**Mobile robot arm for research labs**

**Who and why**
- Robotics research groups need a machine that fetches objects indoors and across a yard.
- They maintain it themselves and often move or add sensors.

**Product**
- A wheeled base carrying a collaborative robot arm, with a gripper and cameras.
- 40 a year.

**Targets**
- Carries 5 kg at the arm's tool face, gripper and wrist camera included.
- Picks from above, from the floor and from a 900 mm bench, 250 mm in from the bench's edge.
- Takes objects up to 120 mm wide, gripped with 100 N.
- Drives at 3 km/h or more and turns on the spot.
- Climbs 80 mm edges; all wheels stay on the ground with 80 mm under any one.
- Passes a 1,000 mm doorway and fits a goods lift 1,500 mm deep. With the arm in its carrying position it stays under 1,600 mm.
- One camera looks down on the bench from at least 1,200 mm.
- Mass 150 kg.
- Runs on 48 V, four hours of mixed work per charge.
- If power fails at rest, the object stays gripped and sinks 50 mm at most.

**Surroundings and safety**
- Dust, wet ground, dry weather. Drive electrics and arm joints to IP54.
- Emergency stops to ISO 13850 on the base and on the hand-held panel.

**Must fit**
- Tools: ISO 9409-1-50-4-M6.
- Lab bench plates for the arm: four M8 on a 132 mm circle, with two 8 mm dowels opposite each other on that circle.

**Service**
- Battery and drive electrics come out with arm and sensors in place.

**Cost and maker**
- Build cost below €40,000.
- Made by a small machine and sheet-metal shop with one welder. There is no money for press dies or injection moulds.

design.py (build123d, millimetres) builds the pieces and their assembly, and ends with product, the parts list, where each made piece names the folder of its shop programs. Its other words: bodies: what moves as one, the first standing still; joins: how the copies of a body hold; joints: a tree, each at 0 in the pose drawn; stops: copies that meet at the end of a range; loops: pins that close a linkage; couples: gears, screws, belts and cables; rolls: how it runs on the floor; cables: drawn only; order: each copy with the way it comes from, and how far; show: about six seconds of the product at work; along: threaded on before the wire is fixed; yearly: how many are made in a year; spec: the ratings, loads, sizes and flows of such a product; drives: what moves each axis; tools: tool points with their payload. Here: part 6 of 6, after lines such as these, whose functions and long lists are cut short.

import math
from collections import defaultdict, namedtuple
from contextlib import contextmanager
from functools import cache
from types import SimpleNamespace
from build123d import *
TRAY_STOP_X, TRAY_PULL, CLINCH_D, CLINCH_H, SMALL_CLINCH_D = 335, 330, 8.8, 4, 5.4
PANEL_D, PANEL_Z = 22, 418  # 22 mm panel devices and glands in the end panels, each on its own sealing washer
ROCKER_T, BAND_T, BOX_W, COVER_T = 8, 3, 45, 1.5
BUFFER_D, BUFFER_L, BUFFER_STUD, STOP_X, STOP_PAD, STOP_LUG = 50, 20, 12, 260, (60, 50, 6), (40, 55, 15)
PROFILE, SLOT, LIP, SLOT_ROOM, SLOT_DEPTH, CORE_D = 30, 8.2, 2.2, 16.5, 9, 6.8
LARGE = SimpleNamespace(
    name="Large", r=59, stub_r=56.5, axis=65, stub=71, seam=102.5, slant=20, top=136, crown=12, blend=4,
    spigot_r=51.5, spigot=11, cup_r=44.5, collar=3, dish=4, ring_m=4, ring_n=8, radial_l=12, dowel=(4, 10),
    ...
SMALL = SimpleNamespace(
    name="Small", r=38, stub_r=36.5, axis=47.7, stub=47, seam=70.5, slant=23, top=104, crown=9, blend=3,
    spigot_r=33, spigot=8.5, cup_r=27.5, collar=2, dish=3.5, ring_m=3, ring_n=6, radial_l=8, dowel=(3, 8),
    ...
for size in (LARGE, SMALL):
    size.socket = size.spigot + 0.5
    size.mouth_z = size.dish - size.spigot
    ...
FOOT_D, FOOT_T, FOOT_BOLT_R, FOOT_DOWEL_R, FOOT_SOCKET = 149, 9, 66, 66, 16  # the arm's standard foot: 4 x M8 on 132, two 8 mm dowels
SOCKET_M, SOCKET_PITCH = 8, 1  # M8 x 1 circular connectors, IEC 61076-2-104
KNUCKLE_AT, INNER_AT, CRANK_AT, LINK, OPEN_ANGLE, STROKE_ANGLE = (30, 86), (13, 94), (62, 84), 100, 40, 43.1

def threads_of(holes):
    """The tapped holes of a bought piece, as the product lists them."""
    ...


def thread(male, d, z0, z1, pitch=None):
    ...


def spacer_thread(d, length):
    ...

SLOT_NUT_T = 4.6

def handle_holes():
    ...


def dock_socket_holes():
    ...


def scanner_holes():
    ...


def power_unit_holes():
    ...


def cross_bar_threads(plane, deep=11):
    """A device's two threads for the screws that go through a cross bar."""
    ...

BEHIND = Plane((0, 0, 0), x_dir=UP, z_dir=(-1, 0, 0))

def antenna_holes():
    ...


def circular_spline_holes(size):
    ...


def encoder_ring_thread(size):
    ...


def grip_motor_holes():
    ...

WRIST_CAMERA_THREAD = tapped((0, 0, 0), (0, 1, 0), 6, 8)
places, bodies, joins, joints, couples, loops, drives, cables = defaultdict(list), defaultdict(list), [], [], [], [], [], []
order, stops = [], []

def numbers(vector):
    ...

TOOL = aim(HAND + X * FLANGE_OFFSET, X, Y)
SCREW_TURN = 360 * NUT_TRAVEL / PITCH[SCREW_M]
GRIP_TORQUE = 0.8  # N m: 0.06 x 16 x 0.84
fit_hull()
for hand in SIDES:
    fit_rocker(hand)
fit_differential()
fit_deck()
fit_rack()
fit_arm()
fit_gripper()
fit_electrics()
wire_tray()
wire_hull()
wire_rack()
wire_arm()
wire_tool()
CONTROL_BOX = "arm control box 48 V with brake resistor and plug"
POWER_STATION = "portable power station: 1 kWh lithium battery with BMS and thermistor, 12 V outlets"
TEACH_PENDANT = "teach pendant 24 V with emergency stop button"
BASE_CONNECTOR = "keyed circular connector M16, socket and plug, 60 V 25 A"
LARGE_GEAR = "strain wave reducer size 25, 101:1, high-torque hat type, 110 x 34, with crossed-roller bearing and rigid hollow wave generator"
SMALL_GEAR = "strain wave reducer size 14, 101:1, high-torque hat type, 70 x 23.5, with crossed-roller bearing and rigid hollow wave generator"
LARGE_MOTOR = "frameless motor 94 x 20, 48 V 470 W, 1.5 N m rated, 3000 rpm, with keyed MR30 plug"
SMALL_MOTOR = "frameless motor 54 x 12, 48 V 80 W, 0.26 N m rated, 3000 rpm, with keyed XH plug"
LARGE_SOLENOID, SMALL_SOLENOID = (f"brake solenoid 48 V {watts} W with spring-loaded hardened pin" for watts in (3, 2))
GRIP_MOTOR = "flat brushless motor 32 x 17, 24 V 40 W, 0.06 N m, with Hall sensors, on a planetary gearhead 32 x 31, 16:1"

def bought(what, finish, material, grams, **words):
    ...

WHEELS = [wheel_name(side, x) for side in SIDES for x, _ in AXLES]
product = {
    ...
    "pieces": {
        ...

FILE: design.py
        "Handle": bought("bow handle 100 x 55, 10 mm rod, M5", "anodised aluminium", "aluminium", 38, threads=threads_of(handle_holes())),
        "Clinch nut": bought("self-clinching nut M6", "zinc steel", "steel", 2.5, threads=[thread(False, 6, CLINCH_H, -2.2)]),
        "Clinch nut M4": {"bought": "CLINCH M4"},
        "Stop screw": bought("knurled thumb screw DIN 653 M6 x 12", "stainless steel", "stainless steel", 20, threads=[thread(True, 6, 0, -12)]),
        "Hub key": bought("parallel key DIN 6885 A 8 x 7 x 25", "steel", "steel", 10),
        "Motor key": bought("parallel key DIN 6885 A 6 x 6 x 50", "steel", "steel", 14),
        "Axle circlip": bought("circlip DIN 471 25 x 1.2", "blackened steel", "spring steel", 1.9, flexible=True),
        "Axle washer": bought("hardened shaft end washer 8.4 x 30 x 5, 40 HRC", "zinc steel", "steel", 26),
        "Hub cap": bought("rubber blanking plug for a 34 mm bore", "black rubber", "rubber EPDM", 5),
        "Ball spacer": bought("round spacer 8.2 x 11 x 5", "stainless steel", "stainless steel", 2),
        "Bar bush": bought("flanged sintered bronze bush 16 x 20 x 25", "bronze", "sintered bronze", 22),
        "Bar pin": bought("shoulder screw ISO 7379 16 x 25, M12", "blackened steel", "steel", 88, threads=[thread(True, 12, 0, -18)]),
        "Buffer": bought("rubber buffer 50 x 20, 70 Shore A, 1000 N/mm, with M10 stud on a steel base", "black rubber", "rubber NR", 80, threads=[thread(True, 10, 0, -BUFFER_STUD)]),
        "Large grommet": bought("push-in grommet for a 32 mm hole", "black rubber", "rubber EPDM", 2),
        "Small grommet": bought("push-in grommet for a 20 mm hole", "black rubber", "rubber EPDM", 1),
        "Cover spacer": bought("hexagon spacer M5 x 45, male and female", "zinc steel", "steel", 18, threads=[thread(True, 5, 0, -6), *threads_of([spacer_thread(5, BOX_W)])]),
        "Wheel bolt": {"bought": "ISO4017 M10x16"},
        "Set screw M3x4": {"bought": "ISO4026 M3x4"},
        "Dog screw M3x5": bought("dog-point set screw DIN 915 M3 x 5", "blackened steel", "steel", 0.2, threads=[thread(True, 3, 0, -4)]),
        "Lock nut M6": {"bought": "ISO7040 M6"},
        "Lock nut M8": {"bought": "ISO7040 M8"},
        "Nut M12": {"bought": "ISO4032 M12"},
        "Thin nut M8": {"bought": "ISO4035 M8"},
        "Panel nut": bought("panel nut M22 x 1.5", "black plastic", "PA6", 3, threads=[thread(False, PANEL_D, 0, 5, 1.5)]),
        "Socket nut": bought("panel nut M16 x 1", "nickel", "brass", 4, threads=[thread(False, FOOT_SOCKET, 0, 3.5, 1)]),
        "Power button": bought("lit push button 22 mm, two NO contacts, 24 V 1 A", "#7a2fd0 plastic", "PA6", 25, threads=[thread(True, PANEL_D, 0, -12, 1.5)]),
        "Stop button": bought("emergency stop button 22 mm, two NC contacts, 24 V 3 A", "red plastic", "PA6", 60, threads=[thread(True, PANEL_D, 0, -12, 1.5)]),
        "Isolator": bought("rotary battery isolator switch 22 mm, 60 V 100 A", "black plastic", "PA6", 110, threads=[thread(True, PANEL_D, 0, -12, 1.5)]),
        "Charge socket": bought("charging socket 22 mm, 60 V 20 A, sealed", "black plastic", "PA6", 35, threads=[thread(True, PANEL_D, 0, -12, 1.5)]),
        "Cable gland": bought("cable gland M22 x 1.5 for 5 to 12 mm", "black plastic", "PA6", 14, threads=[thread(True, PANEL_D, 0, -12, 1.5)]),
        "Data gland": bought("split cable gland M22 x 1.5 for three 5 mm cables with their plugs on", "black plastic", "PA6", 18, threads=[thread(True, PANEL_D, 0, -12, 1.5)]),
        "Scanner gland": bought("split cable gland M22 x 1.5 for one 5 mm cable with its plug on", "black plastic", "PA6", 18, threads=[thread(True, PANEL_D, 0, -12, 1.5)]),
        "Sealing grommet": bought("slit sealing grommet for a 32 mm hole and two 7.5 mm cables", "black rubber", "rubber EPDM", 7),
        "Drain valve": bought("duckbill drain grommet for a 12 mm hole", "black rubber", "rubber EPDM", 1),
        "Cable clip": bought("self-adhesive cable clip for two 7.5 mm cables", "black plastic", "PA6", 3),
        "Deck seal": bought("self-adhesive closed-cell EPDM foam strip 5 x 3, 1880 long", "black rubber", "foam", 4),
        "Front seal": bought("self-adhesive closed-cell EPDM foam strip 5 x 3, 1180 long", "black rubber", "foam", 3),
        "Dock plug": bought("modular docking connector, tray half with guide pins: 2 x 100 A, 16 x 40 A, 48 signal and 3 screened data contacts", "dark grey plastic", "PC", 320),
        "Dock socket": bought("modular docking connector, floating hull half: 2 x 100 A, 16 x 40 A, 48 signal and 3 screened data contacts", "dark grey plastic", "PC", 340,
                threads=threads_of(dock_socket_holes())),
        "Strap pad": bought("self-adhesive EPDM foam strip 30 x 5, 400 long", "black rubber", "foam", 10),
        "Battery": bought("LiFePO4 battery 48 V 40 Ah, 80 A and 160 A peak, with BMS, protection, thermistor and 100 A terminal fuse", "#23364a plastic", "ABS", 19500),
        "Wheel driver": bought("dual brushless motor driver 48 V 2 x 30 A with two-channel safe torque off, and brake outputs on a 24 V input of their own", "aluminium", "aluminium", 650),
        "Computer": bought("fanless industrial computer 24 V 60 W with HDMI, USB 3, CAN and two network ports", "dark grey paint", "aluminium", 1500),
        "Contactor": bought("DC contactor 60 V 100 A with mirror contact, coil 24 V", "black plastic", "PA6", 350),
        "Fuse block": bought("covered fuse block 60 V with 80 A main fuse, branch fuses of 50, 50, 20, 20 and 10 A, precharge and return bar", "black plastic", "PA6", 380),
        "Safety relay": bought("two-channel safety relay 24 V with eight 6 A safety contacts, feedback loop and monitored reset", "yellow plastic", "PA6", 450),
        "DC converter": bought("DC-DC converter 48 V to 24 V 240 W with three fused 4 A outlets", "aluminium", "aluminium", 340),
        "Inertial unit": bought("inertial measurement unit 5 V 1 W", "white plastic", "ABS", 55),
        "Laser scanner": bought("2D laser scanner 24 V 4 W with M12 plug on its lead", "black plastic", "PC", 130, threads=threads_of(scanner_holes())),
        "Slot nut": bought("slot nut M6 for 8 mm slots", "zinc steel", "steel", 8, threads=[thread(False, 6, -LIP, -LIP - SLOT_NUT_T)]),
        "Gusset": bought("corner bracket 28 x 35 for 30 mm profile", "aluminium", "aluminium", 26),
        "End cap": bought("push-in end cap for 30 x 30 profile", "black plastic", "PA6", 2),
        "Coil peg": bought("cable hanger peg 12 x 60 with M6 stud", "blackened steel", "steel", 62, threads=[thread(True, 6, 0, -10)]),
        "Arm controller": bought(CONTROL_BOX, "#8d8e88 paint", "steel", 13500),
        "Controller plug": bought(CONTROL_BOX, "black plastic", "PA6", 120),
        "Arm supply": bought("finned DC-DC converter 48 V to 48 V 600 W", "#17181a paint", "aluminium", 1900),
        "Power unit": bought(POWER_STATION, "#27282b plastic", "ABS", 10500, threads=threads_of(power_unit_holes())),
        "Power unit arch": bought(POWER_STATION, "aluminium", "aluminium", 55),
        "Power unit grip": bought(POWER_STATION, "black plastic", "ABS", 150),
        "Power unit terminals": bought(POWER_STATION, "#8a2226 plastic", "PA6", 12),
        "Pendant": bought(TEACH_PENDANT, "#9cc3d5 plastic", "ABS", 1500),
        "Pendant stop button": bought(TEACH_PENDANT, "red plastic", "PA6", 25),
        "Hanging stud": bought("keyhole hanging stud 14 x 8 with M6 thread", "stainless steel", "stainless steel", 8, threads=[thread(True, 6, 0, -7)]),
        "Gripper driver": bought("brushless motor driver 24 V 3 A in a case, with a USB hub", "black plastic", "ABS", 140),
        "Monitor": bought("15.6 inch monitor 12 V 10 W with HDMI input", "black plastic", "ABS", 850, threads=threads_of(cross_bar_threads(BEHIND, 11.5))),
        "Router": bought("wireless router with satellite receiver, 12 V 15 W", "#2c2d30 plastic", "ABS", 600),
        "USB hub": bought("powered USB 3 hub 12 V, four ports, one of them with 12 V 2 A", "black paint", "aluminium", 140),
        "Mast camera": bought("depth camera 12 V 16 W", "black plastic", "ABS", 950, threads=threads_of(cross_bar_threads(Plane.XY))),
        "Hood": bought("sewn dust hood for the depth camera", "#232428 fabric", "fabric", 60),
        "Antenna": bought("satellite antenna 5 V", "#3a3a30 plastic", "ASA", 90, threads=threads_of(antenna_holes())),
        "Rear camera": bought("bullet camera 5 V with M6 stud", "dark grey paint", "aluminium", 30, threads=[thread(True, 6, 0, -7)]),
        "Base socket": bought(BASE_CONNECTOR, "nickel", "brass", 20, threads=[thread(True, FOOT_SOCKET, 0, 8, 1)]),
        "Base plug": bought(BASE_CONNECTOR, "nickel", "brass", 35),
        "Tool socket": bought("keyed socket M8 x 1, 8 pins, 24 V 0.6 A", "nickel", "brass", 5, threads=[thread(True, SOCKET_M, 0, -8, SOCKET_PITCH)]),
        "Gripper socket": bought("keyed panel connector M8 x 1, 8 pins, 24 V", "nickel", "brass", 5,
                threads=[thread(True, SOCKET_M, 0, -8, SOCKET_PITCH), thread(True, SOCKET_M, 8, 2, SOCKET_PITCH)]),
        "Gripper plug": bought("angled cable plug M8 x 1, 8 pins, moulded on its cable", "black plastic", "TPU", 8, threads=[thread(False, SOCKET_M, 2.5, 8, SOCKET_PITCH)]),
        "Cable clamp": bought("twin cable clamp for 2 x 4.5 mm, one M4 screw", "black plastic", "PA6", 1.5),
        "Large flexspline": bought(LARGE_GEAR, "steel", "steel", 620),
        "Large circular spline": bought(LARGE_GEAR, "steel", "steel", 540, threads=threads_of(circular_spline_holes(LARGE))),
        "Large wave generator": bought(LARGE_GEAR, "steel", "steel", 170),
        "Large stator": bought(LARGE_MOTOR, "copper", "steel", 560),
        "Large magnet rotor": bought(LARGE_MOTOR, "nickel", "steel", 170),
        "Large shaft seal": bought("lip seal 28 x 35 x 4", "black rubber", "rubber NBR", 2),
        "Large tube seal": bought("lip seal 18 x 24 x 4", "black rubber", "rubber NBR", 1),
        "Large snap ring": bought("bore snap ring SB 37 x 1.5", "blackened steel", "spring steel", 2.8, flexible=True),
        "Large tube bush": bought("flanged polymer bush 17 x 19 x 4", "beige plastic", "acetal", 1),
        "Large wave spring": bought("crest-to-crest wave spring 23.6 x 32 x 0.6, 5 turns, free height 7.5, 270 N at 4.5", "blackened steel", "spring steel", 7.7, flexible=True),
        "Large bearing spring": bought("bearing preload wave washer 32 x 36.8 x 0.3, free height 3, 30 N at 1", "blackened steel", "spring steel", 0.6, flexible=True),
        "Large circlip": bought("circlip DIN 471 23 x 1.2", "blackened steel", "spring steel", 1.6, flexible=True),
        "Large tube grommet": bought("slit push-in grommet for a 15 mm hole", "black rubber", "rubber EPDM", 0.5),
        "Large code disc": bought("optical encoder disc on its hub, 44 mm", "aluminium", "aluminium", 9),
        "Large encoder ring": bought("absolute magnetic encoder ring on its hub, 34 mm, NdFeB N35 magnetised across its diameter", "dark grey plastic", "steel", 22, threads=threads_of([encoder_ring_thread(LARGE)])),
        "Large brake solenoid": bought(LARGE_SOLENOID, "zinc steel", "steel", 20),
        "Large brake pin": bought(LARGE_SOLENOID, "steel", "steel", 3),
        "Large board spacer": bought("hexagon spacer M3 x 22, male and female", "brass", "brass", 4.4, threads=[thread(True, LARGE.small_m, 0, -6), *threads_of([spacer_thread(LARGE.small_m, LARGE.low_spacer)])]),
        "Large lid spacer": bought("hexagon spacer M3 x 20, male and female", "brass", "brass", 4, threads=[thread(True, LARGE.small_m, 0, -6), *threads_of([spacer_thread(LARGE.small_m, LARGE.high_spacer)])]),
        "Large flat ring": bought("flat sealing band 113 x 10", "black rubber", "rubber EPDM", 6),
        "Small flexspline": bought(SMALL_GEAR, "steel", "steel", 190),
        "Small circular spline": bought(SMALL_GEAR, "steel", "steel", 175, threads=threads_of(circular_spline_holes(SMALL))),
        "Small wave generator": bought(SMALL_GEAR, "steel", "steel", 45),
        "Small stator": bought(SMALL_MOTOR, "copper", "steel", 125),
        "Small magnet rotor": bought(SMALL_MOTOR, "nickel", "steel", 35),
        "Small shaft seal": bought("lip seal 19 x 27 x 4", "black rubber", "rubber NBR", 1.5),
        "Small tube seal": bought("lip seal 10 x 16 x 4", "black rubber", "rubber NBR", 0.7),
        "Small snap ring": bought("bore snap ring SB 26 x 1.2", "blackened steel", "spring steel", 1.2, flexible=True),
        "Small tube bush": bought("flanged polymer bush 9 x 11 x 4", "beige plastic", "acetal", 1),
        "Small wave spring": bought("crest-to-crest wave spring 15.6 x 22 x 0.25, 5 turns, free height 5.3, 45 N at 2.6", "blackened steel", "spring steel", 1.6, flexible=True),
        "Small bearing spring": bought("bearing preload wave washer 21 x 25.8 x 0.3, free height 2, 25 N at 1", "blackened steel", "spring steel", 0.4, flexible=True),
        "Small circlip": bought("circlip DIN 471 15 x 1", "blackened steel", "spring steel", 0.7, flexible=True),
        "Small tube grommet": bought("slit push-in grommet for a 7 mm hole", "black rubber", "rubber EPDM", 0.3),
        "Small code disc": bought("optical encoder disc on its hub, 26 mm", "aluminium", "aluminium", 4),
        "Small encoder ring": bought("absolute magnetic encoder ring on its hub, 20 mm, NdFeB N35 magnetised across its diameter", "dark grey plastic", "steel", 7, threads=threads_of([encoder_ring_thread(SMALL)])),
        "Small brake solenoid": bought(SMALL_SOLENOID, "zinc steel", "steel", 7),
        "Small brake pin": bought(SMALL_SOLENOID, "steel", "steel", 0.8),
        "Small board spacer": bought("hexagon spacer M2.5 x 18, male and female", "brass", "brass", 2.5, threads=[thread(True, SMALL.small_m, 0, -4.5), *threads_of([spacer_thread(SMALL.small_m, SMALL.low_spacer)])]),
        "Small lid spacer": bought("hexagon spacer M2.5 x 20, male and female", "brass", "brass", 3, threads=[thread(True, SMALL.small_m, 0, -6), *threads_of([spacer_thread(SMALL.small_m, SMALL.high_spacer)])]),
        "Small flat ring": bought("flat sealing band 73 x 8", "black rubber", "rubber EPDM", 3),
        "Long cable tie": bought("cable tie 4.8 x 370", "white plastic", "PA6", 2),
        "Short cable tie": bought("cable tie 4.8 x 300", "white plastic", "PA6", 2),
        "Gripper motor": bought(GRIP_MOTOR, "steel", "steel", 215, threads=threads_of(grip_motor_holes())),
        "Gripper motor shaft": bought(GRIP_MOTOR, "steel", "steel", 7),
        "Finger sleeve": bought("silicone end cap for 20 x 5 flat bar, 52 long", "black rubber", "silicone", 5),
        "Wrist camera": bought("depth camera 5 V 2.5 W", "#4a4744 plastic", "ABS", 300, threads=threads_of([WRIST_CAMERA_THREAD])),
        "Cap screw M6x25": {"bought": "ISO4762 M6x25"},
        "Button screw M6x16": {"bought": "ISO7380 M6x16", "finish": "stainless steel"},
        "Cap screw M6x16": {"bought": "ISO4762 M6x16"},
        "Cap screw M6x20": {"bought": "ISO4762 M6x20"},
        "Button screw M6x12": {"bought": "ISO7380 M6x12", "finish": "stainless steel"},
        "Cap screw M8x35": {"bought": "ISO4762 M8x35"},
        "Button screw M5x12": {"bought": "ISO7380 M5x12", "finish": "stainless steel"},
        "Cap screw M8x20": {"bought": "ISO4762 M8x20"},
        "Button screw M5x8": {"bought": "ISO7380 M5x8", "finish": "stainless steel"},
        "Button screw M8x35": {"bought": "ISO7380 M8x35", "finish": "stainless steel"},
        "Button screw M6x10": {"bought": "ISO7380 M6x10", "finish": "stainless steel"},
        "Button screw M6x50": {"bought": "ISO7380 M6x50", "finish": "stainless steel"},
        "Button screw M6x40": {"bought": "ISO7380 M6x40", "finish": "stainless steel"},
        "Button screw M8x20": {"bought": "ISO7380 M8x20", "finish": "stainless steel"},
        "Button screw M6x45": {"bought": "ISO7380 M6x45", "finish": "stainless steel"},
        "Button screw M4x8": {"bought": "ISO7380 M4x8", "finish": "stainless steel"},
        "Cap screw M6x60": {"bought": "ISO4762 M6x60"},
        "Button screw M4x10": {"bought": "ISO7380 M4x10", "finish": "stainless steel"},
        "Dowel 8x16": {"bought": "ISO2338 8x16"},
        "Cap screw M4x35": {"bought": "ISO4762 M4x35"},
        "Cap screw M4x16": {"bought": "ISO4762 M4x16"},
        "Cap screw M2.5x6": {"bought": "ISO4762 M2.5x6"},
        "Cap screw M3x8": {"bought": "ISO4762 M3x8"},
        "Cap screw M3x6": {"bought": "ISO4762 M3x6"},
        "Sunk screw M4x12": {"bought": "ISO10642 M4x12", "finish": "stainless steel"},
        "Sunk screw M5x12": {"bought": "ISO10642 M5x12", "finish": "stainless steel"},
        "Sunk screw M4x8": {"bought": "ISO10642 M4x8", "finish": "stainless steel"},
        "Sunk screw M3x8": {"bought": "ISO10642 M3x8", "finish": "stainless steel"},
        "Cap screw M3x25": {"bought": "ISO4762 M3x25"},
        "Cap screw M3x12": {"bought": "ISO4762 M3x12"},
        "Cap screw M2x6": {"bought": "ISO4762 M2x6"},
        "Dowel 6x12": {"bought": "ISO2338 6x12"},
        "Dowel 4x10": {"bought": "ISO2338 4x10"},
        "Dowel 3x8": {"bought": "ISO2338 3x8"},
        "Sunk screw M3x10": {"bought": "ISO10642 M3x10", "finish": "stainless steel"},
        "Cap screw M3x10": {"bought": "ISO4762 M3x10"},
        "Cap screw M4x30": {"bought": "ISO4762 M4x30"},
        "Dowel 5x14": {"bought": "ISO2338 5x14"},
        "Hardened dowel 5x14": bought("hardened dowel pin DIN 6325 5 x 14", "steel", "bearing steel 100Cr6", 2.1),
        "Dowel 5x26": {"bought": "ISO2338 5x26"},
        "Dowel 5x10": {"bought": "ISO2338 5x10"},
        "Dowel 5x35": {"bought": "ISO2338 5x35"},
        "Cap screw M4x12": {"bought": "ISO4762 M4x12"},
    },
    "bodies": dict(bodies),
    "joins": joins,
    "joints": joints,
    "stops": stops,
    "loops": loops,
    "couples": couples,
    "drives": drives,
    "rolls": {"along": [1, 0, 0], "wheels": [[wheel, f"Tyre-{k + 1}"] for k, wheel in enumerate(WHEELS)]},
    "tools": [{"on": "Tool flange-1", "at": numbers(TOOL.position), "payload_kg": 5}],  # gripper and camera count against these 5 kg
    "cables": cables,
    "order": order,
    "show": [
        {"move": {"roll": 350, "shoulder": -62, "elbow": 42, "wrist 1": 20}, "seconds": 1.5},
        {"move": {"grip": 0.6 * SCREW_TURN}, "seconds": 1.2},
        {"move": {"base": 65, "shoulder": -25, "elbow": 40, "wrist 1": -15, "wrist 2": -35, "wrist 3": 80}, "seconds": 1.5},
        {"move": {"grip": 0}, "seconds": 1.2},
        {"move": {"roll": 0, "base": 0, "shoulder": 0, "elbow": 0, "wrist 1": 0, "wrist 2": 0, "wrist 3": 0}, "seconds": 1.5},
    ],
    "spec": {
        "grams": 150000,
        "size": [None, None, 1430],
        "volts": 48,
        "work": [{"drive": "grip", "by": "motor", "out": "right knuckle", "travel": STROKE_ANGLE, "newtons": 100 * LINK, "rated": 1000 * GRIP_TORQUE}],
        "mates": [["Tool flange-1", "PCD 50"], ["Foot-1", "PCD 132"]],
    },
}
